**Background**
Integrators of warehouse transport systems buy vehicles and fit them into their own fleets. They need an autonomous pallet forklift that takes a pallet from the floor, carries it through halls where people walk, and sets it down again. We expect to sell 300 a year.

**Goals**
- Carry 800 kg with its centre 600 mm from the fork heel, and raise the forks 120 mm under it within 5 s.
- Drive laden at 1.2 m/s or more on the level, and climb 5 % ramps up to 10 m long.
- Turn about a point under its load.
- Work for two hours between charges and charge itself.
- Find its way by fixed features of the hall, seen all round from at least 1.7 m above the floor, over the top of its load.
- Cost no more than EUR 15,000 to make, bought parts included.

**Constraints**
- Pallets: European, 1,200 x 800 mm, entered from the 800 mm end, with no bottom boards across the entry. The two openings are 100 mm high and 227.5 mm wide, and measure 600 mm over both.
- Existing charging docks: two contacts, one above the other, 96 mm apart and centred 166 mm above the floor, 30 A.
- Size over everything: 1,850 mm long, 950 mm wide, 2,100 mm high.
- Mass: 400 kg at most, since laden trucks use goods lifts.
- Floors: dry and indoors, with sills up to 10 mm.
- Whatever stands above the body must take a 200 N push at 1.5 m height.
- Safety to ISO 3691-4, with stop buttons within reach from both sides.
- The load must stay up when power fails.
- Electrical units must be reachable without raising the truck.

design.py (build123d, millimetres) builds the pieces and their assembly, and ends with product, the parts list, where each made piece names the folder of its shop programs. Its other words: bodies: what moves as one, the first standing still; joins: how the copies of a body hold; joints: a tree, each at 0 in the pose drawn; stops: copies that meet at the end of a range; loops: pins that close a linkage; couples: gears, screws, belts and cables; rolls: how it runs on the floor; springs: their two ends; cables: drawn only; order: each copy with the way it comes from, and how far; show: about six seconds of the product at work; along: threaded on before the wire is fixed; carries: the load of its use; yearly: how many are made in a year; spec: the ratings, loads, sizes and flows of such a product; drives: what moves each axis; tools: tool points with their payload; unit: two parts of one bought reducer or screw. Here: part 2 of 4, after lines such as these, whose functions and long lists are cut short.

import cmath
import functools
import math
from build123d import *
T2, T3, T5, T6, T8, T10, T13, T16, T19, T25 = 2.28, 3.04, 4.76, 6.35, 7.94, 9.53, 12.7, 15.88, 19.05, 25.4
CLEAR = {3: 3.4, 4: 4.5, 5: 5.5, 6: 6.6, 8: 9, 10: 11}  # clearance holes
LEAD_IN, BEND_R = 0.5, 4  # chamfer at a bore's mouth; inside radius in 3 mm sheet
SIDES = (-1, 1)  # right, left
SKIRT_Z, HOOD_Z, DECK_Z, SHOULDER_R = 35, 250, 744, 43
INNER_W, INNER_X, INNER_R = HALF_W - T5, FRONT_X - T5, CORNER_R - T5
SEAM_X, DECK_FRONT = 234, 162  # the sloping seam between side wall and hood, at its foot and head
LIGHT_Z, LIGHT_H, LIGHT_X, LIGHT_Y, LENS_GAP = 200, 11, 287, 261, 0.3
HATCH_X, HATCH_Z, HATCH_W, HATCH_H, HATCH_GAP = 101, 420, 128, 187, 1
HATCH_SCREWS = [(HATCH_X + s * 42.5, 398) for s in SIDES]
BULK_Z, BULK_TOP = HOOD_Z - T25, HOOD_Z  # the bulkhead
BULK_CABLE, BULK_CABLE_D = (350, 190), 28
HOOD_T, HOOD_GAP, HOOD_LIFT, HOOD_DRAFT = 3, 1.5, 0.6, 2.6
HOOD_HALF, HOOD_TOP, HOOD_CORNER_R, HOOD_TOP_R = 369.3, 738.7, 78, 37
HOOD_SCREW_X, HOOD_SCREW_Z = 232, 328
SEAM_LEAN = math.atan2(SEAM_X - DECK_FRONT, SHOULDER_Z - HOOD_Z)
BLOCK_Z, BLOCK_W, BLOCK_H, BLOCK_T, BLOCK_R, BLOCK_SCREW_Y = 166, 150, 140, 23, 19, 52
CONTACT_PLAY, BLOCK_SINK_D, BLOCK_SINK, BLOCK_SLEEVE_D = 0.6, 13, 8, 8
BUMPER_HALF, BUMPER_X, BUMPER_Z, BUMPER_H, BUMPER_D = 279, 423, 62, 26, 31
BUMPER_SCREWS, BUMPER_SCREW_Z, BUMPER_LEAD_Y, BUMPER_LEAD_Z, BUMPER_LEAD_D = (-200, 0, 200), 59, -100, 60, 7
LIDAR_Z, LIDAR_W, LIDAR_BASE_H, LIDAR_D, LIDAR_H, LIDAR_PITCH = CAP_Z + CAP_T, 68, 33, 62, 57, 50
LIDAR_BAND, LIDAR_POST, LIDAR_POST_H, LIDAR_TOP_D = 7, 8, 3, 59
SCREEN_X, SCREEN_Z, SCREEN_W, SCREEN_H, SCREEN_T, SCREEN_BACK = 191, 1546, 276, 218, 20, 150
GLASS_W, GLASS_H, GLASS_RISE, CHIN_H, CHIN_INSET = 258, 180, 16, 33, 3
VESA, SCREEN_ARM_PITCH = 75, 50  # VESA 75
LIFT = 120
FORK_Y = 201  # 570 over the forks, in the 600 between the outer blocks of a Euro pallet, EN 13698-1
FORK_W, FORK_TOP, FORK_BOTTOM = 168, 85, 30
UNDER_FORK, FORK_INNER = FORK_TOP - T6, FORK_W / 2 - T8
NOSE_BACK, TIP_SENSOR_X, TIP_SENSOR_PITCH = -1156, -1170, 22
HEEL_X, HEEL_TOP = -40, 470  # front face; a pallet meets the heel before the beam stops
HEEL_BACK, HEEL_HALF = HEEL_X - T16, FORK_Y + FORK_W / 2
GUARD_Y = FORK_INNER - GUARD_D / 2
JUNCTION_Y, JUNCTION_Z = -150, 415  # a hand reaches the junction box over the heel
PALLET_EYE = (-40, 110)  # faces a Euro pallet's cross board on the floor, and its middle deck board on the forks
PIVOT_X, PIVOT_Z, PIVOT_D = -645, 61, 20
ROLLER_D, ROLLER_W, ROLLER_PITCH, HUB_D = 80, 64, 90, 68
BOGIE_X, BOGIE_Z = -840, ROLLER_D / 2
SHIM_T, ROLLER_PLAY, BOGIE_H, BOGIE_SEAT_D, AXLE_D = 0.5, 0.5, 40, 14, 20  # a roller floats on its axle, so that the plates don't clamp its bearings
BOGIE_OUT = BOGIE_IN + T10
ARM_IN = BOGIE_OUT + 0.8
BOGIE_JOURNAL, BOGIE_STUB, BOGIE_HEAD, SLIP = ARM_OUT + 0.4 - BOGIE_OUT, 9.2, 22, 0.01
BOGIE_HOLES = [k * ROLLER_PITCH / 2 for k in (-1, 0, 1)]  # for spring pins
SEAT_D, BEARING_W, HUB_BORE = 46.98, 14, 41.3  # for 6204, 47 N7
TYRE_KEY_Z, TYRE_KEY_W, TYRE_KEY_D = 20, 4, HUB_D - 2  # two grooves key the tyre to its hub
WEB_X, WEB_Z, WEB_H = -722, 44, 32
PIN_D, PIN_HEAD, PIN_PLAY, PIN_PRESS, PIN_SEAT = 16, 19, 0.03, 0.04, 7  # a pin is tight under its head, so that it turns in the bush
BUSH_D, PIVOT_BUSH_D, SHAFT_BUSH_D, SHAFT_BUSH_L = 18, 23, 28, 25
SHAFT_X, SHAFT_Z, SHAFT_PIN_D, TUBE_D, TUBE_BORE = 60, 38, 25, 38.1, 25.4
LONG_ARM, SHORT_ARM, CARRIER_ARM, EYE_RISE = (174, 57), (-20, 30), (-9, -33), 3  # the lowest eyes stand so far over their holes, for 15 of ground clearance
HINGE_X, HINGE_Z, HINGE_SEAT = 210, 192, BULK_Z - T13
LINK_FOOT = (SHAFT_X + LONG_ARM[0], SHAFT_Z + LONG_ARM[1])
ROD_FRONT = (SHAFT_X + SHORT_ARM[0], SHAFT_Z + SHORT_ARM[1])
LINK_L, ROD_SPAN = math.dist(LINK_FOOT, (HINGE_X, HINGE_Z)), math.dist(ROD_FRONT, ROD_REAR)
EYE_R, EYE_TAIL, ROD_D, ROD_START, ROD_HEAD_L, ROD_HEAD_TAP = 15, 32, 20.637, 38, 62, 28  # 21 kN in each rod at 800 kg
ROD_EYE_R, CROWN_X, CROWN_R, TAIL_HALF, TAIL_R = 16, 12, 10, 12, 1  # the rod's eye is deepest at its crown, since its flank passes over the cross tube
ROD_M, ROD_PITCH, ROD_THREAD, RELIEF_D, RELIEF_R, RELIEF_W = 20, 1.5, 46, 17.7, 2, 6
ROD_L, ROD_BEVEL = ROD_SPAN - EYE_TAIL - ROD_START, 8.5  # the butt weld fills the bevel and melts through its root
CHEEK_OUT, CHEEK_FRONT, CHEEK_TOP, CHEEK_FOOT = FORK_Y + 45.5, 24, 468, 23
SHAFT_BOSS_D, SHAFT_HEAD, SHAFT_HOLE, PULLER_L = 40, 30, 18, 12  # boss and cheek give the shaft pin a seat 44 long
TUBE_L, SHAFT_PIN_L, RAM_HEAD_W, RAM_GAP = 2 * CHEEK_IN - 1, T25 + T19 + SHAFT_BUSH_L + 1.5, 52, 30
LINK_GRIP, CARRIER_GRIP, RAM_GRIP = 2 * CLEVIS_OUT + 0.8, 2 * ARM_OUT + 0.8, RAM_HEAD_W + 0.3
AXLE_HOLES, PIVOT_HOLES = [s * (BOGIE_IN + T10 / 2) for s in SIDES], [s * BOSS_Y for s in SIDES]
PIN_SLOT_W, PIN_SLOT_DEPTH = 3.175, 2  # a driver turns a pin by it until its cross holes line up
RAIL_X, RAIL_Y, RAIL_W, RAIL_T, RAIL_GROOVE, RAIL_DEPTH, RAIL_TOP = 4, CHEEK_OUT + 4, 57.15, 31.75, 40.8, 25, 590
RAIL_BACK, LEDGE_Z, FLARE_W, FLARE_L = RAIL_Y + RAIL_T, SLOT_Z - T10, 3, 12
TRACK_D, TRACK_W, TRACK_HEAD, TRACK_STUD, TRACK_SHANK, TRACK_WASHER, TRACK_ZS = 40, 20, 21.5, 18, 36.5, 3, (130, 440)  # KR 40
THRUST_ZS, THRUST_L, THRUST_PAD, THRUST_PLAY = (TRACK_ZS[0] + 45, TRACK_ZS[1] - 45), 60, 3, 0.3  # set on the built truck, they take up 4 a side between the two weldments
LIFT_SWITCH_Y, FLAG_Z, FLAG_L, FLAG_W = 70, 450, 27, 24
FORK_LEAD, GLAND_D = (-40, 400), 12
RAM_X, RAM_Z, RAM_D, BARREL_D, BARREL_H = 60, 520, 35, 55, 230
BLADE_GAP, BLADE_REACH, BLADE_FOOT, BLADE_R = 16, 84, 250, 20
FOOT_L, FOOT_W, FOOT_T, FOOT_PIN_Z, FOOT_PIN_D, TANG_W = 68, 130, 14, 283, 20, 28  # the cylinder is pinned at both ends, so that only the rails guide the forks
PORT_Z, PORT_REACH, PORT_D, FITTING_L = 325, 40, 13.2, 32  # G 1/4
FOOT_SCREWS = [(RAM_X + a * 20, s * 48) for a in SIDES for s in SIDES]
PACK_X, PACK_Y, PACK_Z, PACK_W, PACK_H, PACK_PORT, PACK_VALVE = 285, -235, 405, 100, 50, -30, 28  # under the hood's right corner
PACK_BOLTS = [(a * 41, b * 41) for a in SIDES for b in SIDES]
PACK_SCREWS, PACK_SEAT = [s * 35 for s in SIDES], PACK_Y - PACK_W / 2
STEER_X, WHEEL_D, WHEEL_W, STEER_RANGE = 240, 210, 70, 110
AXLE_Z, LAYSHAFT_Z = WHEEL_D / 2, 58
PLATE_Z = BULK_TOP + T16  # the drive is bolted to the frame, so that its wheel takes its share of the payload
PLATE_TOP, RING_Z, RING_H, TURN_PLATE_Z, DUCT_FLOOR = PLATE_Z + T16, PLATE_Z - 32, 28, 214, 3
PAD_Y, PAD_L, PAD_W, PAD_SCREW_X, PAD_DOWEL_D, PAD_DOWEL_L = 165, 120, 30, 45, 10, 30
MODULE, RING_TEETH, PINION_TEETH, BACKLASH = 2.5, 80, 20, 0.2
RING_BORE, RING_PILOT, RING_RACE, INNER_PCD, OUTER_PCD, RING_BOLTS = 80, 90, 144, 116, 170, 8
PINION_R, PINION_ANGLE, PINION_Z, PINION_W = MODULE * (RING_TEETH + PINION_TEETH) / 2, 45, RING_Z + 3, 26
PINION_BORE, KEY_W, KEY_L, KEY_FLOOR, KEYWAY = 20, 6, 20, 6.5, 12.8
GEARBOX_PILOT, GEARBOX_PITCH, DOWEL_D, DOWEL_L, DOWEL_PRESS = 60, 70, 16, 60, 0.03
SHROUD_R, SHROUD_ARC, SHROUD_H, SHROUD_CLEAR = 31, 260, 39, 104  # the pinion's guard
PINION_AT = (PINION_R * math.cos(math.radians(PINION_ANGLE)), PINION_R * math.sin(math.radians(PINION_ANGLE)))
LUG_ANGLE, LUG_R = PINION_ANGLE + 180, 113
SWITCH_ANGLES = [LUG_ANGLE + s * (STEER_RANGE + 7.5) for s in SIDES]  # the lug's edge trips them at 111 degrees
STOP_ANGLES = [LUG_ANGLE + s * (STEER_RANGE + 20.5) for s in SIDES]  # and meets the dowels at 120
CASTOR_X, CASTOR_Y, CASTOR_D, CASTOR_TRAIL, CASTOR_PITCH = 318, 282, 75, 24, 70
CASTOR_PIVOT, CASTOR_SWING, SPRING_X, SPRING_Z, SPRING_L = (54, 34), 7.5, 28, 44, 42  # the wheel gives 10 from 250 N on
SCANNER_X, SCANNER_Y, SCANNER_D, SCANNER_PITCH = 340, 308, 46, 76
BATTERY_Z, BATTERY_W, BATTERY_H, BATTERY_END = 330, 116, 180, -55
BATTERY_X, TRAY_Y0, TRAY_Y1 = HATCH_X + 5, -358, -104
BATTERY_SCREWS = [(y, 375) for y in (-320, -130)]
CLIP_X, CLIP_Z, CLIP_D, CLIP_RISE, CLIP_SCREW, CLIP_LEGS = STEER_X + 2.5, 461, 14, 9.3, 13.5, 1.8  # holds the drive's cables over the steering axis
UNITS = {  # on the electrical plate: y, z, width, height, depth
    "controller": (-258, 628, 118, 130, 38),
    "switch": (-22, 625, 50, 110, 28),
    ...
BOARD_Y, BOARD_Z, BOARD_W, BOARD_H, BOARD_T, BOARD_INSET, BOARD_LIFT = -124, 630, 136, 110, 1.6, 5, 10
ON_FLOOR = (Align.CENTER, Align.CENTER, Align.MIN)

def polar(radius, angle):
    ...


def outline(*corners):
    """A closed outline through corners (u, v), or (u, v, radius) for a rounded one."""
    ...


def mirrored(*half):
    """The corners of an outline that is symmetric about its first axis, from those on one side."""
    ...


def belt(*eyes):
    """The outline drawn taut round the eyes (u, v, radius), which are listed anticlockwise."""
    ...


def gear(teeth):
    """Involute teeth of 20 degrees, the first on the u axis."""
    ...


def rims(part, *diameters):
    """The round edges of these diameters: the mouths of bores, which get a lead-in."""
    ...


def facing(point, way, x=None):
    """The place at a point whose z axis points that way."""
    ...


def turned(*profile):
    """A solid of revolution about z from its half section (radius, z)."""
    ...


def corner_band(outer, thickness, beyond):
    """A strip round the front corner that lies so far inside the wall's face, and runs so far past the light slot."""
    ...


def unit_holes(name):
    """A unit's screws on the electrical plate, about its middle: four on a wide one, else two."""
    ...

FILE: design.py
def make_heel():
    with BuildPart() as heel:
        with BuildSketch(Plane.YZ):
            add(outline((-HEEL_HALF, FORK_BOTTOM), (HEEL_HALF, FORK_BOTTOM), (HEEL_HALF, HEEL_TOP, 25), (-HEEL_HALF, HEEL_TOP, 25)))
            with Locations(*[(s * FORK_Y, FORK_BOTTOM) for s in SIDES]):  # pull rods
                RectangleRounded(30, 2 * (UNDER_FORK - FORK_BOTTOM + 4), 8, mode=Mode.SUBTRACT)
            with Locations(*[(s * (FORK_Y - GUARD_Y + 4), FORK_BOTTOM) for s in SIDES]):  # tip cables
                RectangleRounded(16, 30, 5, mode=Mode.SUBTRACT)
            with Locations(PALLET_EYE):  # M12 x 1
                Circle(6, mode=Mode.SUBTRACT)
            with Locations(*[(JUNCTION_Y + s * 36, JUNCTION_Z) for s in SIDES]):  # M4
                Circle(2, mode=Mode.SUBTRACT)
        extrude(amount=-T16)
    return heel.part


def make_cheek():
    with BuildPart() as cheek:
        with BuildSketch(Plane.XZ):
            add(outline((HEEL_X, FORK_BOTTOM), (SHAFT_X - 22, SHAFT_Z - CHEEK_FOOT, 30), (SHAFT_X + 24, SHAFT_Z - CHEEK_FOOT, 22), (SHAFT_X + 24, SHAFT_Z + 18, 22),
                        (CHEEK_FRONT, TRACK_ZS[0] - 35, 30), (CHEEK_FRONT, CHEEK_TOP, 20), (HEEL_X, CHEEK_TOP)))
            with Locations((SHAFT_X, SHAFT_Z)):  # H7
                Circle(SHAFT_PIN_D / 2, mode=Mode.SUBTRACT)
            with Locations(*[(RAIL_X, z) for z in TRACK_ZS]):  # H7
                Circle(TRACK_STUD / 2, mode=Mode.SUBTRACT)
            with Locations(*[(RAIL_X, z) for z in THRUST_ZS]):  # M12
                Circle(6, mode=Mode.SUBTRACT)
        extrude(amount=T19 / 2, both=True)
        chamfer(rims(cheek, SHAFT_PIN_D, TRACK_STUD), LEAD_IN)
    return cheek.part


def make_shaft_boss():  # z = 0 is its outer face
    with BuildPart() as boss:
        with BuildSketch():
            Circle(SHAFT_BOSS_D / 2)
            Circle(SHAFT_PIN_D / 2, mode=Mode.SUBTRACT)  # H7, in line with the cheek's
        extrude(amount=T25)
        chamfer(rims(boss, SHAFT_PIN_D), LEAD_IN)
        with Locations((0, 0, SHAFT_HOLE)):  # right through, so that a punch reaches the spring pin
            Cylinder(3, SHAFT_BOSS_D + 2, rotation=(90, 0, 0), mode=Mode.SUBTRACT)
    return boss.part


def make_switch_flag():
    with BuildPart() as flag:
        with BuildSketch():
            add(outline(*mirrored((0, FLAG_W / 2), (FLAG_L, FLAG_W / 2, 3))))
        extrude(amount=T13 / 2, both=True)
    return flag.part


def make_ram_blade():
    throat = RAM_X - BARREL_D / 2 - 6
    with BuildPart() as blade:
        with BuildSketch(Plane.XZ):
            add(outline((HEEL_X, BLADE_FOOT), (throat, BLADE_FOOT + 90, 20), (throat, RAM_Z - BLADE_R, 12), (RAM_X + BLADE_R, RAM_Z - BLADE_R, 15),
                        (RAM_X + BLADE_R, RAM_Z + BLADE_R, 15), (HEEL_X, RAM_Z + BLADE_R, 20)))
            with Locations((RAM_X, RAM_Z)):  # the ram's pin has play
                Circle(PIN_D / 2 + 0.25, mode=Mode.SUBTRACT)
        extrude(amount=T25 / 2, both=True)
    return blade.part


# ---------------------------------------------------------------- Linkage
def make_cross_tube():
    seat = SHAFT_BUSH_D / 2
    half = [(TUBE_BORE / 2, SHAFT_BUSH_L), (seat, SHAFT_BUSH_L), (seat, LEAD_IN), (seat + LEAD_IN, 0), (TUBE_D / 2 - 0.5, 0), (TUBE_D / 2, 0.5)]
    return turned(*half, *[(r, TUBE_L - z) for r, z in reversed(half)])


def make_lever():
    with BuildPart() as lever:
        with BuildSketch(Plane.XZ):
            add(belt((0, EYE_RISE, 26), (*LONG_ARM, EYE_R + 1), (*SHORT_ARM, EYE_R + 1)))
            Circle(TUBE_D / 2 + 0.1, mode=Mode.SUBTRACT)
            with Locations(LONG_ARM, SHORT_ARM):  # H7
                Circle(PIN_D / 2, mode=Mode.SUBTRACT)
        extrude(amount=T10 / 2, both=True)
        chamfer(rims(lever, PIN_D), LEAD_IN)
    return lever.part


def make_swing_link():
    with BuildPart() as link:
        with BuildSketch(Plane.XZ):
            add(belt((0, 0, EYE_R + 2), (LINK_L, 0, EYE_R + 2)))
            with Locations((0, 0), (LINK_L, 0)):  # H7
                Circle(BUSH_D / 2, mode=Mode.SUBTRACT)
        extrude(amount=T19 / 2, both=True)
        chamfer(rims(link, BUSH_D), LEAD_IN)
    return link.part


def make_rod_eye():
    with BuildPart() as eye:
        with BuildSketch(Plane.XZ):
            add(belt((CROWN_X, 0, CROWN_R), *mirrored((0, 0, ROD_EYE_R), (TAIL_R - EYE_TAIL, TAIL_HALF - TAIL_R, TAIL_R))))
            Circle(BUSH_D / 2, mode=Mode.SUBTRACT)  # H7
        extrude(amount=T19 / 2, both=True)
        chamfer(rims(eye, BUSH_D), LEAD_IN)
    return eye.part


def make_pull_rod():  # M20 x 1.5
    r, end = ROD_M / 2, ROD_THREAD + RELIEF_W - RELIEF_R
    with BuildPart() as rod:
        add(turned((0, 0), (r - ROD_PITCH, 0), (r, ROD_PITCH), (r, end), (ROD_D / 2, end), (ROD_D / 2, ROD_L - ROD_BEVEL), (ROD_D / 2 - ROD_BEVEL, ROD_L), (0, ROD_L)))
        with BuildSketch(Plane.XZ):  # thread relief with round corners
            with Locations((RELIEF_D / 2 + RELIEF_R, ROD_THREAD + RELIEF_W / 2)):
                SlotOverall(RELIEF_W, 2 * RELIEF_R, rotation=90)
        revolve(axis=Axis.Z, mode=Mode.SUBTRACT)
    return rod.part


def make_rod_head():
    half = ARM_IN - 0.8
    with BuildPart() as head:
        with BuildSketch():
            add(outline(*mirrored((-EYE_R, half), (EYE_R, half), (EYE_R + 8, 16, 10), (ROD_HEAD_L, 16))))
        extrude(amount=T25 / 2, both=True)
        Cylinder(BUSH_D / 2, 2 * half, rotation=(90, 0, 0), mode=Mode.SUBTRACT)  # H7
        chamfer(rims(head, BUSH_D), LEAD_IN)
        with Locations(facing((ROD_HEAD_L, 0, 0), (1, 0, 0))):  # M20 x 1.5
            Hole(ROD_M / 2, ROD_HEAD_TAP)
            Hole((ROD_M - ROD_PITCH) / 2, ROD_HEAD_TAP + 5)
    return head.part


def make_carrier_arm():
    wheel = (BOGIE_X - PIVOT_X, BOGIE_Z - PIVOT_Z)
    with BuildPart() as arm:
        with BuildSketch(Plane.XZ):
            add(belt((*wheel, 18), (CARRIER_ARM[0], CARRIER_ARM[1] + EYE_RISE, EYE_R + 1), (0, -2, 19)))
            Circle(PIVOT_BUSH_D / 2, mode=Mode.SUBTRACT)  # H7
            with Locations(wheel):  # H7
                Circle(BUSH_D / 2, mode=Mode.SUBTRACT)
            with Locations(CARRIER_ARM):  # H7
                Circle(PIN_D / 2, mode=Mode.SUBTRACT)
        extrude(amount=T16 / 2, both=True)
        chamfer(rims(arm, PIVOT_BUSH_D, BUSH_D, PIN_D), LEAD_IN)
    return arm.part


def make_carrier_web():
    with BuildPart() as web:
        with BuildSketch(Plane.YZ):
            Rectangle(2 * ARM_IN, WEB_H)
        extrude(amount=T16 / 2, both=True)
    return web.part


def make_bogie_plate():
    with BuildPart() as plate:
        with BuildSketch(Plane.XZ):
            RectangleRounded(ROLLER_PITCH + BOGIE_H, BOGIE_H, 15)
            Circle(BOGIE_SEAT_D / 2, mode=Mode.SUBTRACT)  # H7
            with GridLocations(ROLLER_PITCH, 0, 2, 1):  # H7
                Circle(AXLE_D / 2, mode=Mode.SUBTRACT)
        extrude(amount=T10 / 2, both=True)
        chamfer(rims(plate, BOGIE_SEAT_D, AXLE_D), LEAD_IN)
        with Locations(*[(x, 0) for x in BOGIE_HOLES]):
            Cylinder(2, BOGIE_H, mode=Mode.SUBTRACT)
    return plate.part


def tyre_seat():
    """The half section of the face between hub and tyre."""
    half = [(HUB_D / 2, 0), (HUB_D / 2, TYRE_KEY_Z), (TYRE_KEY_D / 2, TYRE_KEY_Z), (TYRE_KEY_D / 2, TYRE_KEY_Z + TYRE_KEY_W), (HUB_D / 2, TYRE_KEY_Z + TYRE_KEY_W)]
    return [*half, *[(r, ROLLER_W - z) for r, z in reversed(half)]]


def make_roller_hub():
    half = [(HUB_BORE / 2, BEARING_W), (SEAT_D / 2, BEARING_W), (SEAT_D / 2, LEAD_IN), (SEAT_D / 2 + LEAD_IN, 0)]
    return turned(*half, *tyre_seat(), *[(r, ROLLER_W - z) for r, z in reversed(half)])


def make_roller_tyre():
    return turned((ROLLER_D / 2, 0, 2), (ROLLER_D / 2, ROLLER_W, 2), *reversed(tyre_seat()))


def plain_pin(d, length, holes, hole_d):
    """A ground pin along z about its middle, cross drilled for spring pins."""
    with BuildPart() as pin:
        Cylinder(d / 2, length)
        chamfer(pin.edges().filter_by(GeomType.CIRCLE), 1)
        with Locations(*[(0, 0, z) for z in holes]):
            Cylinder(hole_d / 2, d + 2, rotation=(90, 0, 0), mode=Mode.SUBTRACT)
    return pin.part


def make_roller_axle():
    return plain_pin(AXLE_D - SLIP, 2 * BOGIE_OUT, AXLE_HOLES, 4)


def make_pivot_pin():
    length = FORK_W - 4
    with BuildPart() as pin:
        add(plain_pin(PIVOT_D - PIN_PLAY, length, PIVOT_HOLES, 5))
        with Locations((0, 0, length / 2)):
            Box(PIN_SLOT_W, PIVOT_D, 2 * PIN_SLOT_DEPTH, mode=Mode.SUBTRACT)
    return pin.part


def pin_head(d):
    return (0, -3), (d / 2 - 0.5, -3), (d / 2, -2.5), (d / 2, 0)


def make_shaft_pin():
    r = (SHAFT_PIN_D - PIN_PLAY) / 2
    with BuildPart() as pin:
        add(turned(*pin_head(SHAFT_HEAD), (r, 0), (r, SHAFT_PIN_L - 1), (r - 1, SHAFT_PIN_L), (0, SHAFT_PIN_L)))
        with Locations((0, 0, SHAFT_HOLE)):
            Cylinder(3, SHAFT_HEAD, rotation=(90, 0, 0), mode=Mode.SUBTRACT)
        with Locations(facing((0, 0, -3), (0, 0, -1))):
            Hole(4, PULLER_L)  # M8, for a puller
            Box(PIN_SLOT_W, SHAFT_HEAD, 2 * PIN_SLOT_DEPTH, mode=Mode.SUBTRACT)
    return pin.part


def clevis_pin(grip):
    """A headed pin with a groove for a DIN 471 circlip; the head's face is z = 0."""
    r, seat = (PIN_D - PIN_PLAY) / 2, (PIN_D + PIN_PRESS) / 2
    return turned(*pin_head(PIN_HEAD), (seat, 0), (seat, PIN_SEAT), (r, PIN_SEAT), (r, grip), (7.6, grip), (7.6, grip + 1.1), (r, grip + 1.1),
                  (r, grip + 2.5), (r - 0.8, grip + 3.3), (0, grip + 3.3))


def make_link_pin():
    return clevis_pin(LINK_GRIP)


def make_carrier_pin():
    return clevis_pin(CARRIER_GRIP)


def make_ram_pin():
    return clevis_pin(RAM_GRIP)


def make_bogie_pin():
    r, seat, end = (PIN_D - PIN_PLAY) / 2, (BOGIE_SEAT_D - SLIP) / 2, BOGIE_JOURNAL + BOGIE_STUB
    with BuildPart() as pin:
        add(turned(*pin_head(BOGIE_HEAD), (r, 0), (r, BOGIE_JOURNAL), (seat, BOGIE_JOURNAL), (seat, end - 0.5), (seat - 0.5, end), (0, end)))
        with Locations((0, 0, BOGIE_JOURNAL + T10 / 2)):
            Cylinder(2, PIN_D, rotation=(90, 0, 0), mode=Mode.SUBTRACT)
    return pin.part


# ---------------------------------------------------------------- Drive mounting and steering
GEARBOX_SCREWS = [(PINION_AT[0] + a * GEARBOX_PITCH / 2, PINION_AT[1] + b * GEARBOX_PITCH / 2) for a in SIDES for b in SIDES]
INNER_BOLTS = [polar(INNER_PCD / 2, 360 / RING_BOLTS * k) for k in range(RING_BOLTS) if k != 1]
OUTER_BOLTS = [polar(OUTER_PCD / 2, 360 / RING_BOLTS * (k + 0.5)) for k in range(RING_BOLTS)]
PAD_SCREWS = [(a * PAD_SCREW_X, s * PAD_Y) for s in SIDES for a in SIDES]


def make_drive_plate():
    x, y = PAD_L / 2, PAD_Y + PAD_W / 2
    with BuildPart() as plate:
        with BuildSketch():
            add(outline((x, -y, 12), (130, -55, 30), (136, 136, 14), (x, y, 12), (-x, y, 12), (-85, 0, 150), (-x, -y, 12)))
            Circle(RING_PILOT / 2, mode=Mode.SUBTRACT)  # H7; with the gearbox's pilot it sets the mesh
            with Locations(*PAD_SCREWS):
                Circle(CLEAR[10] / 2, mode=Mode.SUBTRACT)
            with Locations(*[(0, s * PAD_Y) for s in SIDES]):
                Circle(PAD_DOWEL_D / 2 + 0.1, mode=Mode.SUBTRACT)
            with Locations(PINION_AT):  # the gearbox's pilot, H7
                Circle(GEARBOX_PILOT / 2, mode=Mode.SUBTRACT)
            with Locations(*GEARBOX_SCREWS):  # M6
                Circle(3, mode=Mode.SUBTRACT)
            with Locations(*INNER_BOLTS):
                Circle(CLEAR[8] / 2, mode=Mode.SUBTRACT)
            with Locations(*[polar(LUG_R, a) for a in SWITCH_ANGLES]):  # M12 x 1
                Circle(6, mode=Mode.SUBTRACT)
            with Locations(*[polar(LUG_R, a) for a in STOP_ANGLES]):  # dowels, R7
                Circle((DOWEL_D - DOWEL_PRESS) / 2, mode=Mode.SUBTRACT)
        extrude(amount=T16)
        chamfer(max(rims(plate, GEARBOX_PILOT), key=lambda e: e.center().Z), LEAD_IN)
    return plate.part


def make_pinion_guard():  # open toward the ring's teeth
    with BuildPart() as guard:
        with BuildSketch(Plane.XZ.rotated((0, 0, -SHROUD_ARC / 2))):
            with Locations((SHROUD_R, 0)):
                Rectangle(T2, SHROUD_H, align=Align.MIN)
        revolve(axis=Axis.Z, revolution_arc=SHROUD_ARC)
    return guard.part


def make_guard_floor():
    with BuildPart() as floor:
        with BuildSketch():
            Circle(SHROUD_R + T2 + 2)
            with Locations((SHROUD_CLEAR - PINION_R, 0)):
                Rectangle(PINION_R, PINION_R, align=(Align.MAX, Align.CENTER), mode=Mode.SUBTRACT)
        extrude(amount=-T2)
    return floor.part


def make_steering_pinion():
    with BuildPart() as pinion:
        with BuildSketch():
            add(gear(PINION_TEETH))
            Circle(PINION_BORE / 2, mode=Mode.SUBTRACT)  # H7
            Rectangle(KEYWAY, KEY_W, align=(Align.MIN, Align.CENTER), mode=Mode.SUBTRACT)  # DIN 6885
        extrude(amount=PINION_W)
    return pinion.part


# ---------------------------------------------------------------- Standard parts
CAP_HEADS = {3: (5.5, 2.5), 4: (7, 3), 5: (8.5, 4), 6: (10, 5), 8: (13, 6), 10: (16, 8)}  # ISO 4762: head, key
LOW_KEYS = {3: 2, 4: 2.5, 5: 3, 6: 4, 8: 5, 10: 6}  # ISO 7380 and ISO 10642
BUTTON_HEADS = {5: (9.5, 2.75), 6: (10.5, 3.3), 8: (14, 4.4)}


def socket_screw(d, length, head, key, depth):
    tip = min(0.12 * d, 0.6)
    with BuildPart() as screw:
        add(turned((0, -length), (d / 2 - tip, -length), (d / 2, tip - length), *head, (0, head[-1][1])))
        with BuildSketch(Plane.XY.offset(head[-1][1])):
            RegularPolygon(key / 2, 6, major_radius=False)
        extrude(amount=-depth, mode=Mode.SUBTRACT)
    return screw.part


@functools.cache
def cap_screw(d, length):
    across, key = CAP_HEADS[d]
    return socket_screw(d, length, [(d / 2, 0), (across / 2, 0), (across / 2, 0.9 * d), (0.45 * across, d)], key, 0.55 * d)


@functools.cache
def button_screw(d, length):
    across, high = BUTTON_HEADS[d]
    return socket_screw(d, length, [(d / 2, 0), (across / 2, 0), (across / 2, 0.15 * high), (0.45 * across, 0.4 * high), (0.35 * across, 0.75 * high), (0.23 * across, high)], LOW_KEYS[d], 0.6 * high)


@functools.cache
def sunk_screw(d, length):
    return socket_screw(d, length, [(d / 2, -0.62 * d), (1.12 * d, 0)], LOW_KEYS[d], 0.44 * d)


@functools.cache
def hex_nut(d, flats, height):
    with BuildPart() as nut:
        with BuildSketch():
            RegularPolygon(flats / 2, 6, major_radius=False)
            Circle(d / 2, mode=Mode.SUBTRACT)
        extrude(amount=height)
    return nut.part


@functools.cache
def ring(bore, across, length):
    """A bush, washer, shim or spacer."""
    return turned((bore / 2, 0), (across / 2, 0), (across / 2, length), (bore / 2, length))


def make_circlip():  # DIN 471 16 x 1
    with BuildPart() as clip:
        with BuildSketch():
            with Locations((0, 0.4)):
                Circle(9.4)
            with Locations((-3.35, -9), (3.35, -9)):
                Rectangle(3.4, 3.6)
                Circle(0.85, mode=Mode.SUBTRACT)
            Circle(7.6, mode=Mode.SUBTRACT)
            Rectangle(3.3, 15, align=(Align.CENTER, Align.MAX), mode=Mode.SUBTRACT)
        extrude(amount=1)
    return clip.part


def dowel(d, length):
    """ISO 8734."""
    r, lead = d / 2, 0.2 * d
    return turned((0, 0), (0.9 * r, 0), (r, lead), (r, length - lead), (0.9 * r, length), (0, length))


def make_thrust_screw():  # M12, its brass pad under z = 0
    return socket_screw(8, THRUST_PAD, [(4, 0), (5, 0), (6, 1), (6, THRUST_L - 1), (5, THRUST_L)], 6, 8)


def make_lock_nut():  # ISO 7040 M6
    with BuildPart() as nut:
        add(hex_nut(6, 10, 5.2))
        add(turned((3, 5.2), (4.7, 5.2), (4, 7), (3, 7)))
    return nut.part


def make_cable_gland():  # M12 x 1.5
    with BuildPart() as gland:
        add(turned((3.25, -6), (GLAND_D / 2, -6), (GLAND_D / 2, 0), (6.7, 0), (6.7, 19, 2.5), (3.25, 19)))
        for z, height in ((0, 4.6), (5.6, 6.6)):  # hexagons of body and dome nut
            with Locations((0, 0, z)):
                add(hex_nut(GLAND_D, 14, height))
    return gland.part


def make_cable_clip():  # its legs lie on z = 0, and the cables run along y
    with BuildPart() as clip:
        with BuildSketch(Plane.XZ):
            with Locations((0, CLIP_RISE)):
                Circle(CLIP_RISE)
            Rectangle(CLIP_SCREW + 6, CLIP_LEGS, align=Align.MIN)
            with Locations((0, CLIP_RISE)):
                Circle(CLIP_D / 2, mode=Mode.SUBTRACT)
        extrude(amount=6, both=True)
        with Locations((CLIP_SCREW, 0, CLIP_LEGS)):
            Hole(2.65, CLIP_LEGS)
    return clip.part


def spring_pin(d, length, wall, slot):
    """ISO 8752, from z = 0 downward."""
    with BuildPart() as pin:
        with Locations((0, 0, -length / 2)):
            Cylinder(d / 2, length)
            chamfer(pin.edges().filter_by(GeomType.CIRCLE), wall, 0.5 * wall)
            Cylinder(d / 2 - wall, length, mode=Mode.SUBTRACT)
        with Locations((0, -d / 2, -length / 2)):
            Box(slot, d, length, mode=Mode.SUBTRACT)
    return pin.part


def make_pinion_key():  # DIN 6885 A 6 x 6 x 20
    with BuildPart() as key:
        with BuildSketch():
            SlotOverall(KEY_L, KEY_W)
        extrude(amount=KEY_W)
        chamfer(key.faces().sort_by(Axis.Z)[0].edges() + key.faces().sort_by(Axis.Z)[-1].edges(), 0.3)
    return key.part


def make_board_standoff():  # M3 x 10 + 6
    down = (Align.CENTER, Align.CENTER, Align.MAX)
    with BuildPart() as standoff:
        Cylinder(3.245, BOARD_LIFT, align=ON_FLOOR)
        chamfer(standoff.edges().filter_by(GeomType.CIRCLE), 0.44)
        with BuildSketch():
            RegularPolygon(2.75, 6, major_radius=False, rotation=30)
        extrude(amount=BOARD_LIFT, mode=Mode.INTERSECT)
        with Locations((0, 0, BOARD_LIFT)):
            Cylinder(1.5, 6, align=down, mode=Mode.SUBTRACT)
        Cylinder(1.175, 0.75, align=down)  # undercut
        with Locations((0, 0, -0.75)):
            Cylinder(1.5, 5.25, align=down)
        chamfer(standoff.edges().group_by(Axis.Z)[0], 0.3)
    return standoff.part


def make_ring_terminal():
    with BuildPart() as lug:
        with BuildSketch():
            Circle(6)
            Rectangle(14, 8, align=(Align.MIN, Align.CENTER))
            Circle(3.2, mode=Mode.SUBTRACT)
        extrude(amount=1.2)
        with Locations(facing((11, 0, 4), (1, 0, 0))):
            add(ring(5.8, 8, 11))
    return lug.part


def make_block_sleeve():
    r, length = BLOCK_SLEEVE_D / 2 - 0.05, BLOCK_T - BLOCK_SINK
    return turned((3.2, 0), (r, 0), (r, length), (6.25, length), (6.25, length + 1), (3.2, length + 1))

def make_cable_bush():
    r = BULK_CABLE_D / 2
    return turned((r - 2, -28, 0.5), (r - 0.6, -28), (r, -26), (r, 0), (r + 3, 0), (r + 3, 2), (r - 2, 2, 1))


def grommet(hole, sheet):
    r = hole / 2
    return turned((r - 2.5, -sheet - 3), (r - 0.5, -sheet - 3), (r + 0.8, -sheet - 0.5), (r + 0.8, -sheet), (r, -sheet), (r, 0), (r + 2.5, 0), (r + 2.5, 2, 0.8), (r - 2.5, 2, 0.4))


# ---------------------------------------------------------------- Drive wheel unit, about the middle of the wheel
def about_axle(*profile):
    """A solid of revolution about y from its half section (radius, y)."""
    with BuildPart() as part:
        with BuildSketch():
            add(outline(*profile))
        revolve(axis=Axis.Y)
    return part.part


def axle_ring(bore, across, y0, y1):
    return about_axle((bore / 2, y0), (across / 2, y0), (across / 2, y1), (bore / 2, y1))


CASE_Y0, CASE_Y1, COVER_Y, CASE_TOP = 38, 82, 92, TURN_PLATE_Z - AXLE_Z
TERMINAL_Y, TERMINAL_TOP, DUCT_W, DUCT_END = -84, 66, 36, 50


def gear_case_outline():
    return outline((-66, CASE_TOP), (-66, -66, 64), (66, -66, 64), (66, CASE_TOP))


def make_drive_case():
    with BuildPart() as case:
        with BuildSketch(Plane.XZ.offset(-CASE_Y1)):  # gear case
            add(gear_case_outline())
        extrude(amount=CASE_Y1 - CASE_Y0)
        with BuildSketch(Plane.XY.offset(CASE_TOP)):  # turning plate with its stop lug
            Circle(95)
            with PolarLocations(100, 1, start_angle=LUG_ANGLE):
                Rectangle(44, 24)
        extrude(amount=RING_Z - TURN_PLATE_Z)
        with BuildSketch(Plane.XY.offset(CASE_TOP + DUCT_FLOOR)):  # cable duct, with a floor over the tyre
            Circle(35)
            Rectangle(DUCT_W, 100, align=(Align.CENTER, Align.MAX))
        extrude(amount=RING_Z - TURN_PLATE_Z, mode=Mode.SUBTRACT)
        with Locations((0, -DUCT_END, CASE_TOP)):
            Box(DUCT_W, DUCT_END, DUCT_FLOOR, align=(Align.CENTER, Align.MAX, Align.MIN), mode=Mode.SUBTRACT)
        with Locations((0, 6 - DUCT_END, RING_Z - AXLE_Z)):  # saddle that clamps the leads
            Box(DUCT_W, 12, 7, align=(Align.CENTER, Align.CENTER, Align.MAX))
        with Locations((0, 0, RING_Z - AXLE_Z)):  # spigot in the slewing ring
            add(turned((62, 0), (RING_RACE / 2 + 0.08, 0), (RING_RACE / 2 + 0.08, 2.5), (RING_RACE / 2 - 0.5, 3), (62, 3)))
        add(about_axle((0, -112), (55, -112), (55, 6), (59, 6), (59, 9), (66, 9), (66, CASE_Y0), (0, CASE_Y0)))  # motor housing, which is the wheel's axle
        with Locations((0, TERMINAL_Y, 40)):  # terminal box
            Box(60, 48, TERMINAL_TOP - 40, align=ON_FLOOR)
        add(about_axle((0, -112), (9, -112), (9, -108), (17.5, -108), (17.5, -98), (48, -98), (48, -4), (17.5, -4), (17.5, 6), (13, 6), (13, CASE_Y1), (0, CASE_Y1)), mode=Mode.SUBTRACT)
        with Locations((0, 0, LAYSHAFT_Z)):
            add(about_axle((0, 12), (14.5, 12), (14.5, 44), (17.5, 44), (17.5, 56), (50, 56), (50, CASE_Y1), (0, CASE_Y1)), mode=Mode.SUBTRACT)
        with Locations(*[(x, y, RING_Z - AXLE_Z) for x, y in OUTER_BOLTS]):  # M8
            Hole(4, 14)
        with Locations(facing((0, 30, CASE_TOP + 8), (0, 1, 0))):  # way for the brake's lead
            Cylinder(4, 70, align=ON_FLOOR, mode=Mode.SUBTRACT)
    return case.part


def make_drive_cover():
    with BuildPart() as cover:
        with BuildSketch(Plane.XZ.offset(-COVER_Y)):
            add(gear_case_outline())
            Circle(8, mode=Mode.SUBTRACT)
        extrude(amount=COVER_Y - CASE_Y1)
        with Locations((0, 0, LAYSHAFT_Z)):
            add(about_axle((0, CASE_Y1), (14, CASE_Y1), (14, 90), (0, 90)), mode=Mode.SUBTRACT)
        with BuildSketch(Plane.XZ.offset(-COVER_Y)):  # screw heads
            with Locations(*[(s * u, v) for s in SIDES for u, v in ((58, 100), (58, 50), (59, 0), (36, -47))]):
                RegularPolygon(5, 6)
        extrude(amount=-4)
    return cover.part


def make_drive_stator():
    return about_axle((29.6, -88), (32, -88), (32, -96), (45, -96), (45, -88), (48, -88), (48, -14), (45, -14), (45, -6), (32, -6), (32, -14), (29.6, -14))


def make_drive_rotor():  # shaft with magnets, pinion of 21 teeth and the brake's hub
    return about_axle((0, -124), (4, -124), (4, -109), (8.47, -109), (8.47, -97.9), (11, -97.9), (11, -88), (29, -88), (29, -14), (11, -14), (11, -4.1), (8.47, -4.1), (8.47, 58),
                      (10.4, 58), (10.4, 75), (7, 75), (7, 96), (38, 96), (38, 104), (7, 104), (7, 114), (0, 114))


def make_drive_layshaft():  # pinion of 13 teeth and gear of 95
    return about_axle((0, 13), (12.9, 13), (12.9, 43.9), (8.47, 43.9), (8.47, 54.1), (11, 54.1), (11, 58), (47.5, 58), (47.5, 74), (8, 74), (8, 81.9), (5.97, 81.9), (5.97, 89), (0, 89))


def make_drive_hub():  # with its ring gear of 71 teeth
    return about_axle((70, -35), (85, -35), (85, 35), (76, 35), (76, 33), (71, 33), (71, 12), (67.5, 12), (67.5, 6.1), (70, 6.1))


def make_drive_tyre():
    return about_axle((85, -WHEEL_W / 2), (WHEEL_D / 2, -WHEEL_W / 2, 6), (WHEEL_D / 2, WHEEL_W / 2, 6), (85, WHEEL_W / 2))


def make_drive_brake():
    with BuildPart() as brake:
        add(about_axle((40, COVER_Y), (51.5, COVER_Y), (51.5, 133), (49.5, 135), (12, 135), (12, 104.3), (40, 104.3)))
        with Locations((18, 121, 40)):  # hand release, reached with the front panel off
            Box(10, 6, 55, align=ON_FLOOR)
    return brake.part


def make_drive_encoder():
    return about_axle((0, -131), (28, -131), (30, -129), (30, -112), (4.3, -112), (4.3, -125), (0, -125))


# ---------------------------------------------------------------- Steering
def make_slewing_inner():
    race, pilot, top = RING_RACE / 2, RING_PILOT / 2 - 0.01, PLATE_Z - RING_Z
    with BuildPart() as inner:
        add(turned((RING_BORE / 2, 4), (race, 4), (race, 8), (race + 4, 12), (race, 16), (race, top), (pilot, top), (pilot, top + 4), (pilot - 1, top + 5), (RING_BORE / 2, top + 5)))
        with Locations(*[(x, y, top) for x, y in INNER_BOLTS]):  # M8
            Hole(4, 20)
    return inner.part


def make_slewing_outer():
    race = RING_RACE / 2 + 0.1
    with BuildPart() as outer:
        extrude(gear(RING_TEETH), amount=RING_H)
        add(turned((0, 0), (race, 0), (race, 8), (race + 4, 12), (race, 16), (race, RING_H), (0, RING_H)), mode=Mode.SUBTRACT)
        with Locations(*[(x, y, RING_H) for x, y in OUTER_BOLTS]):
            CounterBoreHole(CLEAR[8] / 2, 7, 9)
    return outer.part


GEARBOX_H, SERVO_H = 100, 96


def make_steering_gearbox():  # z = 0 is its flange's face
    with BuildPart() as gearbox:
        with BuildSketch():
            RectangleRounded(GEARBOX_PITCH + 14, GEARBOX_PITCH + 14, 6)
            with GridLocations(GEARBOX_PITCH, GEARBOX_PITCH, 2, 2):
                Circle(CLEAR[6] / 2, mode=Mode.SUBTRACT)
        extrude(amount=10)
        add(turned((0, -3), (GEARBOX_PILOT / 2 - 0.01, -3), (GEARBOX_PILOT / 2 - 0.01, 0), (40, 0), (40, GEARBOX_H - 12), (34, GEARBOX_H), (0, GEARBOX_H)))
        add(turned((0, -3), (12.55, -3), (12.55, 28), (33, 28), (33, 70), (8, 70), (8, GEARBOX_H), (0, GEARBOX_H)), mode=Mode.SUBTRACT)
    return gearbox.part


def make_steering_output():  # planet carrier and keyed shaft
    end, shoulder = PINION_Z + 0.5 - PLATE_TOP, PINION_Z + PINION_W - PLATE_TOP
    with BuildPart() as shaft:
        add(turned((3, end), (9.2, end), (PINION_BORE / 2 - 0.005, end + 0.8), (PINION_BORE / 2 - 0.005, shoulder), (12.5, shoulder), (12.5, 28.1), (32, 28.1), (32, 69.9),
                   (5.2, 69.9), (5.2, 50), (0, 50), (0, end + 18), (3, end + 18)))
        with BuildSketch(Plane(origin=(KEY_FLOOR, 0, shoulder - PINION_W / 2), x_dir=(0, 0, 1), z_dir=(1, 0, 0))):
            SlotOverall(KEY_L, KEY_W)
        extrude(amount=KEY_W, mode=Mode.SUBTRACT)
    return shaft.part


def make_steering_motor():  # 60 frame
    with BuildPart() as motor:
        with BuildSketch():
            RectangleRounded(60, 60, 12)
        extrude(amount=SERVO_H)
        with Locations((-36, 0, SERVO_H - 16)):  # plug
            Box(12, 20, 20)
        add(turned((0, 0), (7.05, 0), (7.05, 12), (15.5, 12), (15.5, SERVO_H - 12), (7.05, SERVO_H - 12), (7.05, SERVO_H), (0, SERVO_H)), mode=Mode.SUBTRACT)
    return motor.part


def make_steering_rotor():  # with the sun of the first stage
    return turned((0, -48), (5, -48), (5, -28), (7, -28), (7, 12.1), (15, 12.1), (15, SERVO_H - 12.1), (7, SERVO_H - 12.1), (7, SERVO_H), (3, SERVO_H), (3, SERVO_H + 12), (0, SERVO_H + 12))


def make_steering_encoder():
    return turned((7.5, 0), (27, 0), (27, 22), (25, 24), (0, 24), (0, 13), (3.3, 13), (3.3, 1), (7.5, 1))


def make_proximity_switch():  # M12 x 1, its face at z = 0
    return turned((0, 0), (6, 0), (6, 50), (4, 52), (0, 52))


def make_pallet_eye():  # M12 x 1
    return turned((0, 0), (6, 0), (6, 27), (4, 28), (0, 28))


# ---------------------------------------------------------------- Castors, track rollers and hydraulics
CASTOR_CROWN, CASTOR_STOP = SPRING_Z + SPRING_L, (24, 36)  # z = 0 is the floor, and the wheel trails the king pin


def make_castor_plate():
    with BuildPart() as plate:
        with BuildSketch(Plane.XY.offset(LEDGE_Z)):
            RectangleRounded(CASTOR_PITCH + 18, CASTOR_PITCH + 18, 8)
            with GridLocations(CASTOR_PITCH, CASTOR_PITCH, 2, 2):
                Circle(CLEAR[8] / 2, mode=Mode.SUBTRACT)
        extrude(amount=-6)
        with Locations((0, 0, LEDGE_Z)):  # race and king pin
            add(turned((0, -6), (28, -6), (28, -12), (8, -12), (8, -17.1), (13, -17.1), (13, -19.4), (0, -19.4)))
    return plate.part


def make_castor_fork():
    (x, z), top = CASTOR_PIVOT, CASTOR_CROWN + 5
    with BuildPart() as fork:
        with BuildSketch(Plane.XZ):
            add(outline((x + 9, top, 3), (-28, top), (-28, CASTOR_CROWN), (12, 55), (12, z - 10, 8), (x + 9, z - 10, 8)))
        extrude(amount=28, both=True)
        with Locations((0, 0, CASTOR_CROWN)):
            Box(200, 48, 100, align=(Align.CENTER, Align.CENTER, Align.MAX), mode=Mode.SUBTRACT)
            Cylinder(28, LEDGE_Z - 12.1 - CASTOR_CROWN, align=ON_FLOOR)
            Cylinder(13.1, 2 * (LEDGE_Z - 17 - CASTOR_CROWN), mode=Mode.SUBTRACT)
            Cylinder(8.1, 30, mode=Mode.SUBTRACT)
        with BuildSketch(Plane.XZ):  # the arm's pivot, and the pin that ends its swing both ways
            with Locations(CASTOR_PIVOT, CASTOR_STOP):
                Circle(4)
        extrude(amount=24, both=True)
    return fork.part


def make_castor_arm():
    x, z = CASTOR_PIVOT
    with BuildPart() as arm:
        with BuildSketch(Plane.XZ):
            add(belt((-CASTOR_TRAIL, CASTOR_D / 2, 11), (x, z, 9)))
        extrude(amount=23.5, both=True)
        with Locations((SPRING_X - 12, 0, 0)):
            Box(100, 39, 100, align=(Align.MAX, Align.CENTER, Align.MIN), mode=Mode.SUBTRACT)
        with Locations((SPRING_X, 0, SPRING_Z)):  # the spring's seat
            Cylinder(12.5, 5, align=ON_FLOOR, mode=Mode.SUBTRACT)
        with Locations((-CASTOR_TRAIL, 0, CASTOR_D / 2)):
            Cylinder(6, 47, rotation=(90, 0, 0))
        with BuildSketch(Plane.XZ):
            with Locations(CASTOR_PIVOT):
                Circle(4.05)
            with Locations((CASTOR_STOP[0], z)):
                Circle(6)
        extrude(amount=24, both=True, mode=Mode.SUBTRACT)
    return arm.part


def make_castor_wheel():
    return about_axle((6.05, -19), (CASTOR_D / 2, -19, 4), (CASTOR_D / 2, 19, 4), (6.05, 19))


def make_track_stud():  # z = 0 bears on its washer
    r = TRACK_STUD / 2
    return turned((0, -TRACK_SHANK), (r - 1, -TRACK_SHANK), (r, 1 - TRACK_SHANK), (r, 0), (15, 0), (15, 3), (11, 3), (11, TRACK_HEAD - 3), (15, TRACK_HEAD - 3), (15, TRACK_HEAD), (0, TRACK_HEAD))


def make_track_roller():
    low, high = 0.8, 0.8 + TRACK_W
    return turned((15.1, low), (TRACK_D / 2, low, 1), (TRACK_D / 2, high, 1), (15.1, high), (15.1, TRACK_HEAD - 3.1), (11.05, TRACK_HEAD - 3.1), (11.05, 3.1), (15.1, 3.1))


BARREL_BASE, RAM_FLOOR, PISTON_H = 50, 60, 12


def make_cylinder_foot():
    pin = FOOT_PIN_Z - BULK_TOP
    with BuildPart() as foot:
        with BuildSketch():
            RectangleRounded(FOOT_L, FOOT_W, 8)
            with Locations(*[(x - RAM_X, y) for x, y in FOOT_SCREWS]):
                Circle(CLEAR[10] / 2, mode=Mode.SUBTRACT)
        extrude(amount=FOOT_T)
        with BuildSketch(*[Plane.XZ.offset(s * (TANG_W / 2 + 6.2)) for s in SIDES]):  # cheeks
            add(outline((-18, FOOT_T), (18, FOOT_T), (18, pin + 15, 15), (-18, pin + 15, 15)))
        extrude(amount=6, both=True)
        with Locations((0, 0, pin)):
            Cylinder(FOOT_PIN_D / 2, TANG_W + 28, rotation=(90, 0, 0))
    return foot.part


def make_lift_cylinder():
    pin, gland = FOOT_PIN_Z - BULK_TOP, RAM_FLOOR + PISTON_H + LIFT  # the ram's collar stops at the gland
    with BuildPart() as barrel:
        with BuildSketch(Plane.XZ):  # tang
            add(outline((-18, BARREL_BASE), (-18, pin - 16, 16), (18, pin - 16, 16), (18, BARREL_BASE)))
            with Locations((0, pin)):
                Circle(FOOT_PIN_D / 2 + 0.03, mode=Mode.SUBTRACT)
        extrude(amount=TANG_W / 2, both=True)
        add(turned((0, BARREL_BASE), (BARREL_D / 2, BARREL_BASE), (BARREL_D / 2, gland), (BARREL_D / 2 + 3, gland + 3), (BARREL_D / 2 + 3, BARREL_H - 8), (22, BARREL_H), (0, BARREL_H)))
        with Locations(facing((0, 0, PORT_Z - BULK_TOP), (1, 0, 0))):
            Cylinder(11, PORT_REACH, align=ON_FLOOR)
            Cylinder(3, PORT_REACH, align=ON_FLOOR, mode=Mode.SUBTRACT)
            with Locations((0, 0, PORT_REACH)):
                Hole(PORT_D / 2, 12)
        add(turned((0, RAM_FLOOR), (21, RAM_FLOOR), (21, gland), (RAM_D / 2 + 0.03, gland), (RAM_D / 2 + 0.03, BARREL_H), (0, BARREL_H)), mode=Mode.SUBTRACT)
    return barrel.part


def make_lift_ram():
    eye = RAM_Z - BULK_TOP
    with BuildPart() as ram:
        add(turned((0, RAM_FLOOR), (20.5, RAM_FLOOR), (20.5, RAM_FLOOR + PISTON_H), (RAM_D / 2, RAM_FLOOR + PISTON_H), (RAM_D / 2, eye - 30), (0, eye - 30)))
        with BuildSketch(Plane.XZ):  # fork head
            add(outline((-18, eye - 36), (18, eye - 36), (18, eye + 18, 16), (-18, eye + 18, 16)))
            with Locations((0, eye)):
                Circle(PIN_D / 2, mode=Mode.SUBTRACT)
        extrude(amount=RAM_HEAD_W / 2, both=True)
        with Locations((0, 0, eye - BLADE_R - 2)):
            Box(40, RAM_GAP, 50, align=ON_FLOOR, mode=Mode.SUBTRACT)
    return ram.part


def make_pump_block():  # gear pump with check, relief and lowering valves
    with BuildPart() as block:
        Box(PACK_W, PACK_W, PACK_H)
        with Locations(*[facing((x, -PACK_W / 2, 0), (0, -1, 0)) for x in PACK_SCREWS]):  # M10
            Hole(5, 20)
        with Locations(facing((PACK_PORT, PACK_W / 2, 0), (0, 1, 0))):
            Hole(PORT_D / 2, 12)
        with Locations(*[(0, 0, s * PACK_H / 2) for s in SIDES]):  # seats of motor and tank
            Cylinder(30, 12, mode=Mode.SUBTRACT)
        with Locations(*[facing((x, y, s * PACK_H / 2), (0, 0, s)) for x, y in PACK_BOLTS for s in SIDES]):  # M6
            Hole(3, 12)
        with Locations(facing((PACK_VALVE, PACK_W / 2, 0), (0, 1, 0))):  # lowering solenoid
            Cylinder(17, 50, align=ON_FLOOR)
        with Locations(facing((PACK_W / 2, -22, 0), (1, 0, 0))):  # relief valve's cap
            Cylinder(10, 24, align=ON_FLOOR)
    return block.part


def pack_flange():
    with BuildSketch() as flange:
        RectangleRounded(PACK_W - 4, PACK_W - 4, 7)
        with Locations(*PACK_BOLTS):
            Circle(CLEAR[6] / 2, mode=Mode.SUBTRACT)
    return flange.sketch


def make_pump_motor():
    with BuildPart() as motor:
        extrude(pack_flange(), amount=6)
        add(turned((0, -6), (30, -6), (30, 0), (42, 0), (42, 140, 6), (0, 140)))
        with Locations((0, -58, 70)):  # its contactor
            Box(44, 40, 60)
    return motor.part


def make_oil_tank():
    with BuildPart() as tank:
        extrude(pack_flange(), amount=-6)
        add(turned((0, 6), (30, 6), (30, 0), (46, 0), (46, -125, 12), (0, -125)))
        with Locations((52, 14, -35)):  # upright filler beside the block
            Box(30, 16, 20)
        with Locations((64, 14, -48)):
            add(turned((0, 0), (10, 0), (10, 46), (13, 46), (13, 58, 2), (0, 58)))
    return tank.part


def make_hose_fitting():  # G 1/4, with a swivel nut and the hose's ferrule
    with BuildPart() as fitting:
        add(turned((2.5, -10), (PORT_D / 2, -10), (PORT_D / 2, 0), (8, 0), (8, FITTING_L), (2.5, FITTING_L)))
        with Locations((0, 0, 0), (0, 0, 9)):
            add(hex_nut(PORT_D, 19, 7))
    return fitting.part


# ---------------------------------------------------------------- Electrics
def make_battery():
    with BuildPart() as battery:
        with BuildSketch(Plane.XZ.offset(-BATTERY_END)):
            RectangleRounded(BATTERY_W, BATTERY_H, 6)
        extrude(amount=INNER_W + BATTERY_END)
        with Locations((36, BATTERY_END, 40)):  # power socket
            Box(30, 12, 60, align=(Align.CENTER, Align.MIN, Align.CENTER))
        with Locations((0, -INNER_W, 40)):  # recessed handle
            Box(92, 38, 72, align=(Align.CENTER, Align.MIN, Align.CENTER), mode=Mode.SUBTRACT)
            Box(92, 10, 16, align=(Align.CENTER, Align.MIN, Align.CENTER))
        with Locations((0, -INNER_W, -60)):  # socket for a hand charger, which wakes a flat battery
            Box(38, 20, 18, align=(Align.CENTER, Align.MIN, Align.CENTER), mode=Mode.SUBTRACT)
        with Locations(*[facing((x - BATTERY_X, -INNER_W, z - HATCH_Z), (0, -1, 0)) for x, z in HATCH_SCREWS]):  # M5
            Hole(2.5, 12)
        with Locations(*[facing((BATTERY_W / 2, y, z - HATCH_Z), (1, 0, 0)) for y, z in BATTERY_SCREWS]):  # M6
            Hole(3, 12)
    return battery.part


@functools.cache
def cased_unit(name, fins=0, studs=0, knob=False):
    """An electrical unit on its mounting flanges."""
    _, _, width, height, depth = UNITS[name]
    with BuildPart() as unit:
        with BuildSketch():
            RectangleRounded(width, height, 3)
            with Locations(*unit_holes(name)):
                Circle(CLEAR[4] / 2, mode=Mode.SUBTRACT)
        extrude(amount=3)
        with BuildSketch():
            RectangleRounded(width, height - 22, 3)
        extrude(amount=depth)
        if fins:
            with Locations((0, 0, depth)):
                with GridLocations(width / (fins + 1), 0, fins, 1):
                    Box(width / (fins + 1) / 2, height, 10, mode=Mode.SUBTRACT)
        if studs:
            with Locations((0, 0, depth)):
                with GridLocations(0, 36 / (studs - 1), 1, studs):
                    Cylinder(4, 12, align=ON_FLOOR)
        if knob:
            with Locations((0, 0, depth)):
                Cylinder(11, 4, align=ON_FLOOR)
                Box(36, 8, 18, align=ON_FLOOR)
    return unit.part


def make_scanner():  # hung upside down, its optics in the slot
    with BuildPart() as scanner:
        with BuildSketch():
            RectangleRounded(SCANNER_PITCH + 12, 24, 5)
            with GridLocations(SCANNER_PITCH, 0, 2, 1):
                Circle(CLEAR[3] / 2, mode=Mode.SUBTRACT)
        extrude(amount=3)
        with BuildSketch():
            RectangleRounded(60, 60, 8)
        extrude(amount=50)
        add(turned((0, 0), (SCANNER_D / 2, 0), (SCANNER_D / 2, -5), (SCANNER_D / 2 - 2, -20), (0, -20)))
    return scanner.part


def make_tip_sensor():
    with BuildPart() as sensor:
        with BuildSketch():
            RectangleRounded(20, TIP_SENSOR_PITCH + 9, 2)
            with GridLocations(0, TIP_SENSOR_PITCH, 1, 2):  # M3
                Circle(1.5, mode=Mode.SUBTRACT)
        extrude(amount=-11)
        with Locations(facing((-10, 0, -5.5), (-1, 0, 0))):
            Cylinder(3.5, 2)
        with Locations(facing((10, 0, -5.5), (1, 0, 0))):  # M8 socket
            Cylinder(4, 9, align=ON_FLOOR)
    return sensor.part


def make_junction_box():
    with BuildPart() as box:
        with BuildSketch():
            RectangleRounded(84, 30, 4)
            with GridLocations(72, 0, 2, 1):
                Circle(CLEAR[4] / 2, mode=Mode.SUBTRACT)
        extrude(amount=3)
        Box(58, 30, 20, align=ON_FLOOR)
    return box.part


def make_led_strip():
    with BuildPart() as strip:
        extrude(corner_band(T5, 2.5, 4), amount=LIGHT_H / 2 + 4, both=True)
    return strip.part


def make_safety_edge():
    with BuildPart() as edge:
        with BuildSketch(Plane.XZ):
            add(outline((0, -BUMPER_H / 2), (BUMPER_D - 3, -BUMPER_H / 2, 3), (BUMPER_D - 3, -3), (BUMPER_D, -2, 1), (BUMPER_D, 2, 1), (BUMPER_D - 3, 3), (BUMPER_D - 3, BUMPER_H / 2 - 1, 6), (0, BUMPER_H / 2)))
        extrude(amount=BUMPER_HALF, both=True)
        with Locations(*[facing((0, y, BUMPER_SCREW_Z - BUMPER_Z), (-1, 0, 0)) for y in BUMPER_SCREWS]):  # M5 in its rail
            Hole(2.5, 10)
    return edge.part


def make_stop_collar():
    return turned((0, -14), (11, -14), (11, 0), (14.75, 0), (14.75, 17, 1), (0, 17))


def make_stop_head():
    return turned((0, 17), (15.5, 17), (15.5, 27), (20, 31), (20, 35, 2), (12, 38), (0, 38))


def make_contact_block():
    with BuildPart() as block:
        with Locations((0, 0, -14)):
            Box(30, 30, 6, align=(Align.CENTER, Align.CENTER, Align.MAX))
            with GridLocations(10, 0, 2, 1):
                Box(9.7, 30, 33, align=(Align.CENTER, Align.CENTER, Align.MAX))
    return block.part


def make_push_button():
    return turned((0, -36), (9, -36), (9, -24), (11, -24), (11, 0), (12.5, 0), (12.5, 3), (11, 5), (9, 5), (9, 4), (8, 4), (8, 5), (0, 5))


def make_selector_body():
    return turned((0, -40), (10, -40), (10, -20), (11, -20), (11, 0), (15, 0), (15, 14), (0, 14))


def make_selector_knob():
    with BuildPart() as knob:
        with Locations((0, 0, 14)):
            Cylinder(12, 11, align=ON_FLOOR)
            with PolarLocations(12.5, 8):
                Cylinder(1.5, 11, align=ON_FLOOR, mode=Mode.SUBTRACT)
    return knob.part


def make_service_socket():
    with BuildPart() as socket:
        add(turned((0, -28), (11, -28), (11, 0), (0, 0)))
        with BuildSketch():
            RectangleRounded(31, 27, 3)
        extrude(amount=8)
        with Locations((-6, 0, 8)):  # the dust cap's tab
            Box(10, 14, 3, align=ON_FLOOR)
    return socket.part


def make_side_lamp():
    return turned((0, -16), (6, -16), (6, 0), (10, 0), (10, 16), (16, 24), (30, 42), (31, 46), (31, 52, 2), (26, 52), (26, 47), (0, 47))


def make_side_lamp_lens():
    with BuildPart() as lens:
        with BuildSketch(Plane.XZ):
            with BuildLine():
                Polyline((0, 56), (0, 47), (26, 47), (26, 50))
                TangentArc((0, 56), (26, 50), tangent=(1, 0))
            make_face()
        revolve(axis=Axis.Z)
    return lens.part


def make_lidar_base():
    with BuildPart() as base:
        with BuildSketch():
            RectangleRounded(LIDAR_W - 3, LIDAR_W - 3, 3)
        extrude(amount=LIDAR_BAND)
        with BuildSketch(Plane.XY.offset(LIDAR_BAND)):
            RectangleRounded(LIDAR_W, LIDAR_W, 4)
        extrude(amount=LIDAR_BASE_H - LIDAR_BAND)
        with BuildSketch():  # corner posts
            with GridLocations(LIDAR_W - LIDAR_POST, LIDAR_W - LIDAR_POST, 2, 2):
                RectangleRounded(LIDAR_POST, LIDAR_POST, 2)
        extrude(amount=LIDAR_BASE_H + LIDAR_POST_H)
        with Locations(*[facing((a * LIDAR_PITCH / 2, b * LIDAR_PITCH / 2, 0), (0, 0, -1)) for a in SIDES for b in SIDES]):  # M4
            Hole(2, 10)
    return base.part


def make_lidar_window():
    return turned((0, LIDAR_BASE_H), (LIDAR_D / 2, LIDAR_BASE_H), (LIDAR_TOP_D / 2, LIDAR_H - 3), (0, LIDAR_H - 3))


def make_lidar_cap():
    return turned((0, LIDAR_H - 3), (LIDAR_TOP_D / 2, LIDAR_H - 3), (LIDAR_TOP_D / 2, LIDAR_H, 1.5), (0, LIDAR_H))


SCREEN_DEPTH = SCREEN_X - SCREEN_BACK


def make_screen_case():  # z = 0 is its front
    half, chin = SCREEN_W / 2, CHIN_H - SCREEN_H / 2
    side = [(half - CHIN_INSET, -SCREEN_H / 2, 16), (half - CHIN_INSET, chin), (half, chin), (half, SCREEN_H / 2, 5)]
    with BuildPart() as case:
        with BuildSketch():
            add(outline(*side, *[(-u, *rest) for u, *rest in reversed(side)]))
        extrude(amount=-SCREEN_T)
        with BuildSketch():
            RectangleRounded(SCREEN_W - 10, SCREEN_H - 18, 14)
        extrude(amount=-SCREEN_DEPTH + 3)
        with BuildSketch():
            RectangleRounded(VESA + 40, VESA + 40, 10)
        extrude(amount=-SCREEN_DEPTH)
        with Locations((0, GLASS_RISE, 0)):
            Box(GLASS_W, GLASS_H, 4, mode=Mode.SUBTRACT)
        with Locations((0, chin, 0)):  # the chin stands back
            Box(SCREEN_W, CHIN_H, 3, align=(Align.CENTER, Align.MAX, Align.CENTER), mode=Mode.SUBTRACT)
        with Locations(facing((5 - half, chin, 10 - SCREEN_DEPTH), (-1, 0, 0))):  # power button
            Cylinder(5, 4, align=ON_FLOOR)
        with Locations(*[facing((a * VESA / 2, b * VESA / 2, -SCREEN_DEPTH), (0, 0, -1)) for a in SIDES for b in SIDES]):  # VESA 75, M4
            Hole(2, 10)
    return case.part


def make_screen_glass():
    with BuildPart() as glass:
        with Locations((0, GLASS_RISE, -0.75)):
            Box(GLASS_W - 1, GLASS_H - 1, 2.5)
    return glass.part


def make_screen_ports():
    with BuildPart() as ports:
        with Locations((5 - SCREEN_W / 2, 40, 10 - SCREEN_DEPTH)):
            Box(4, 86, 12, align=(Align.MAX, Align.CENTER, Align.CENTER))
    return ports.part


# ---------------------------------------------------------------- Places
UP, DOWN, AHEAD, BACK = (0, 0, 1), (0, 0, -1), (1, 0, 0), (-1, 0, 0)
LEFT, RIGHT = (0, 1, 0), (0, -1, 0)
ROLLER_XS = [BOGIE_X + s * ROLLER_PITCH / 2 for s in SIDES]
FORK_SIDES = [(f * FORK_Y, s) for f in SIDES for s in SIDES]  # each side of each fork
ROLLERS = [(x, f * FORK_Y) for f in SIDES for x in ROLLER_XS]
TRACKS, THRUSTS = [[(s, z) for s in SIDES for z in heights] for heights in (TRACK_ZS, THRUST_ZS)]
LINK_JOINTS = [(x, s, z) for x, z in (ROD_FRONT, LINK_FOOT, (HINGE_X, HINGE_Z)) for s in SIDES]
STEERING_X, STEERING_Y = STEER_X + PINION_AT[0], PINION_AT[1]
HOOD_SKIN = HOOD_HALF - (HOOD_SCREW_X - 5 - SEAM_X + (HOOD_SCREW_Z - HOOD_Z) * math.tan(SEAM_LEAN)) * math.cos(SEAM_LEAN) * math.tan(math.radians(HOOD_DRAFT))
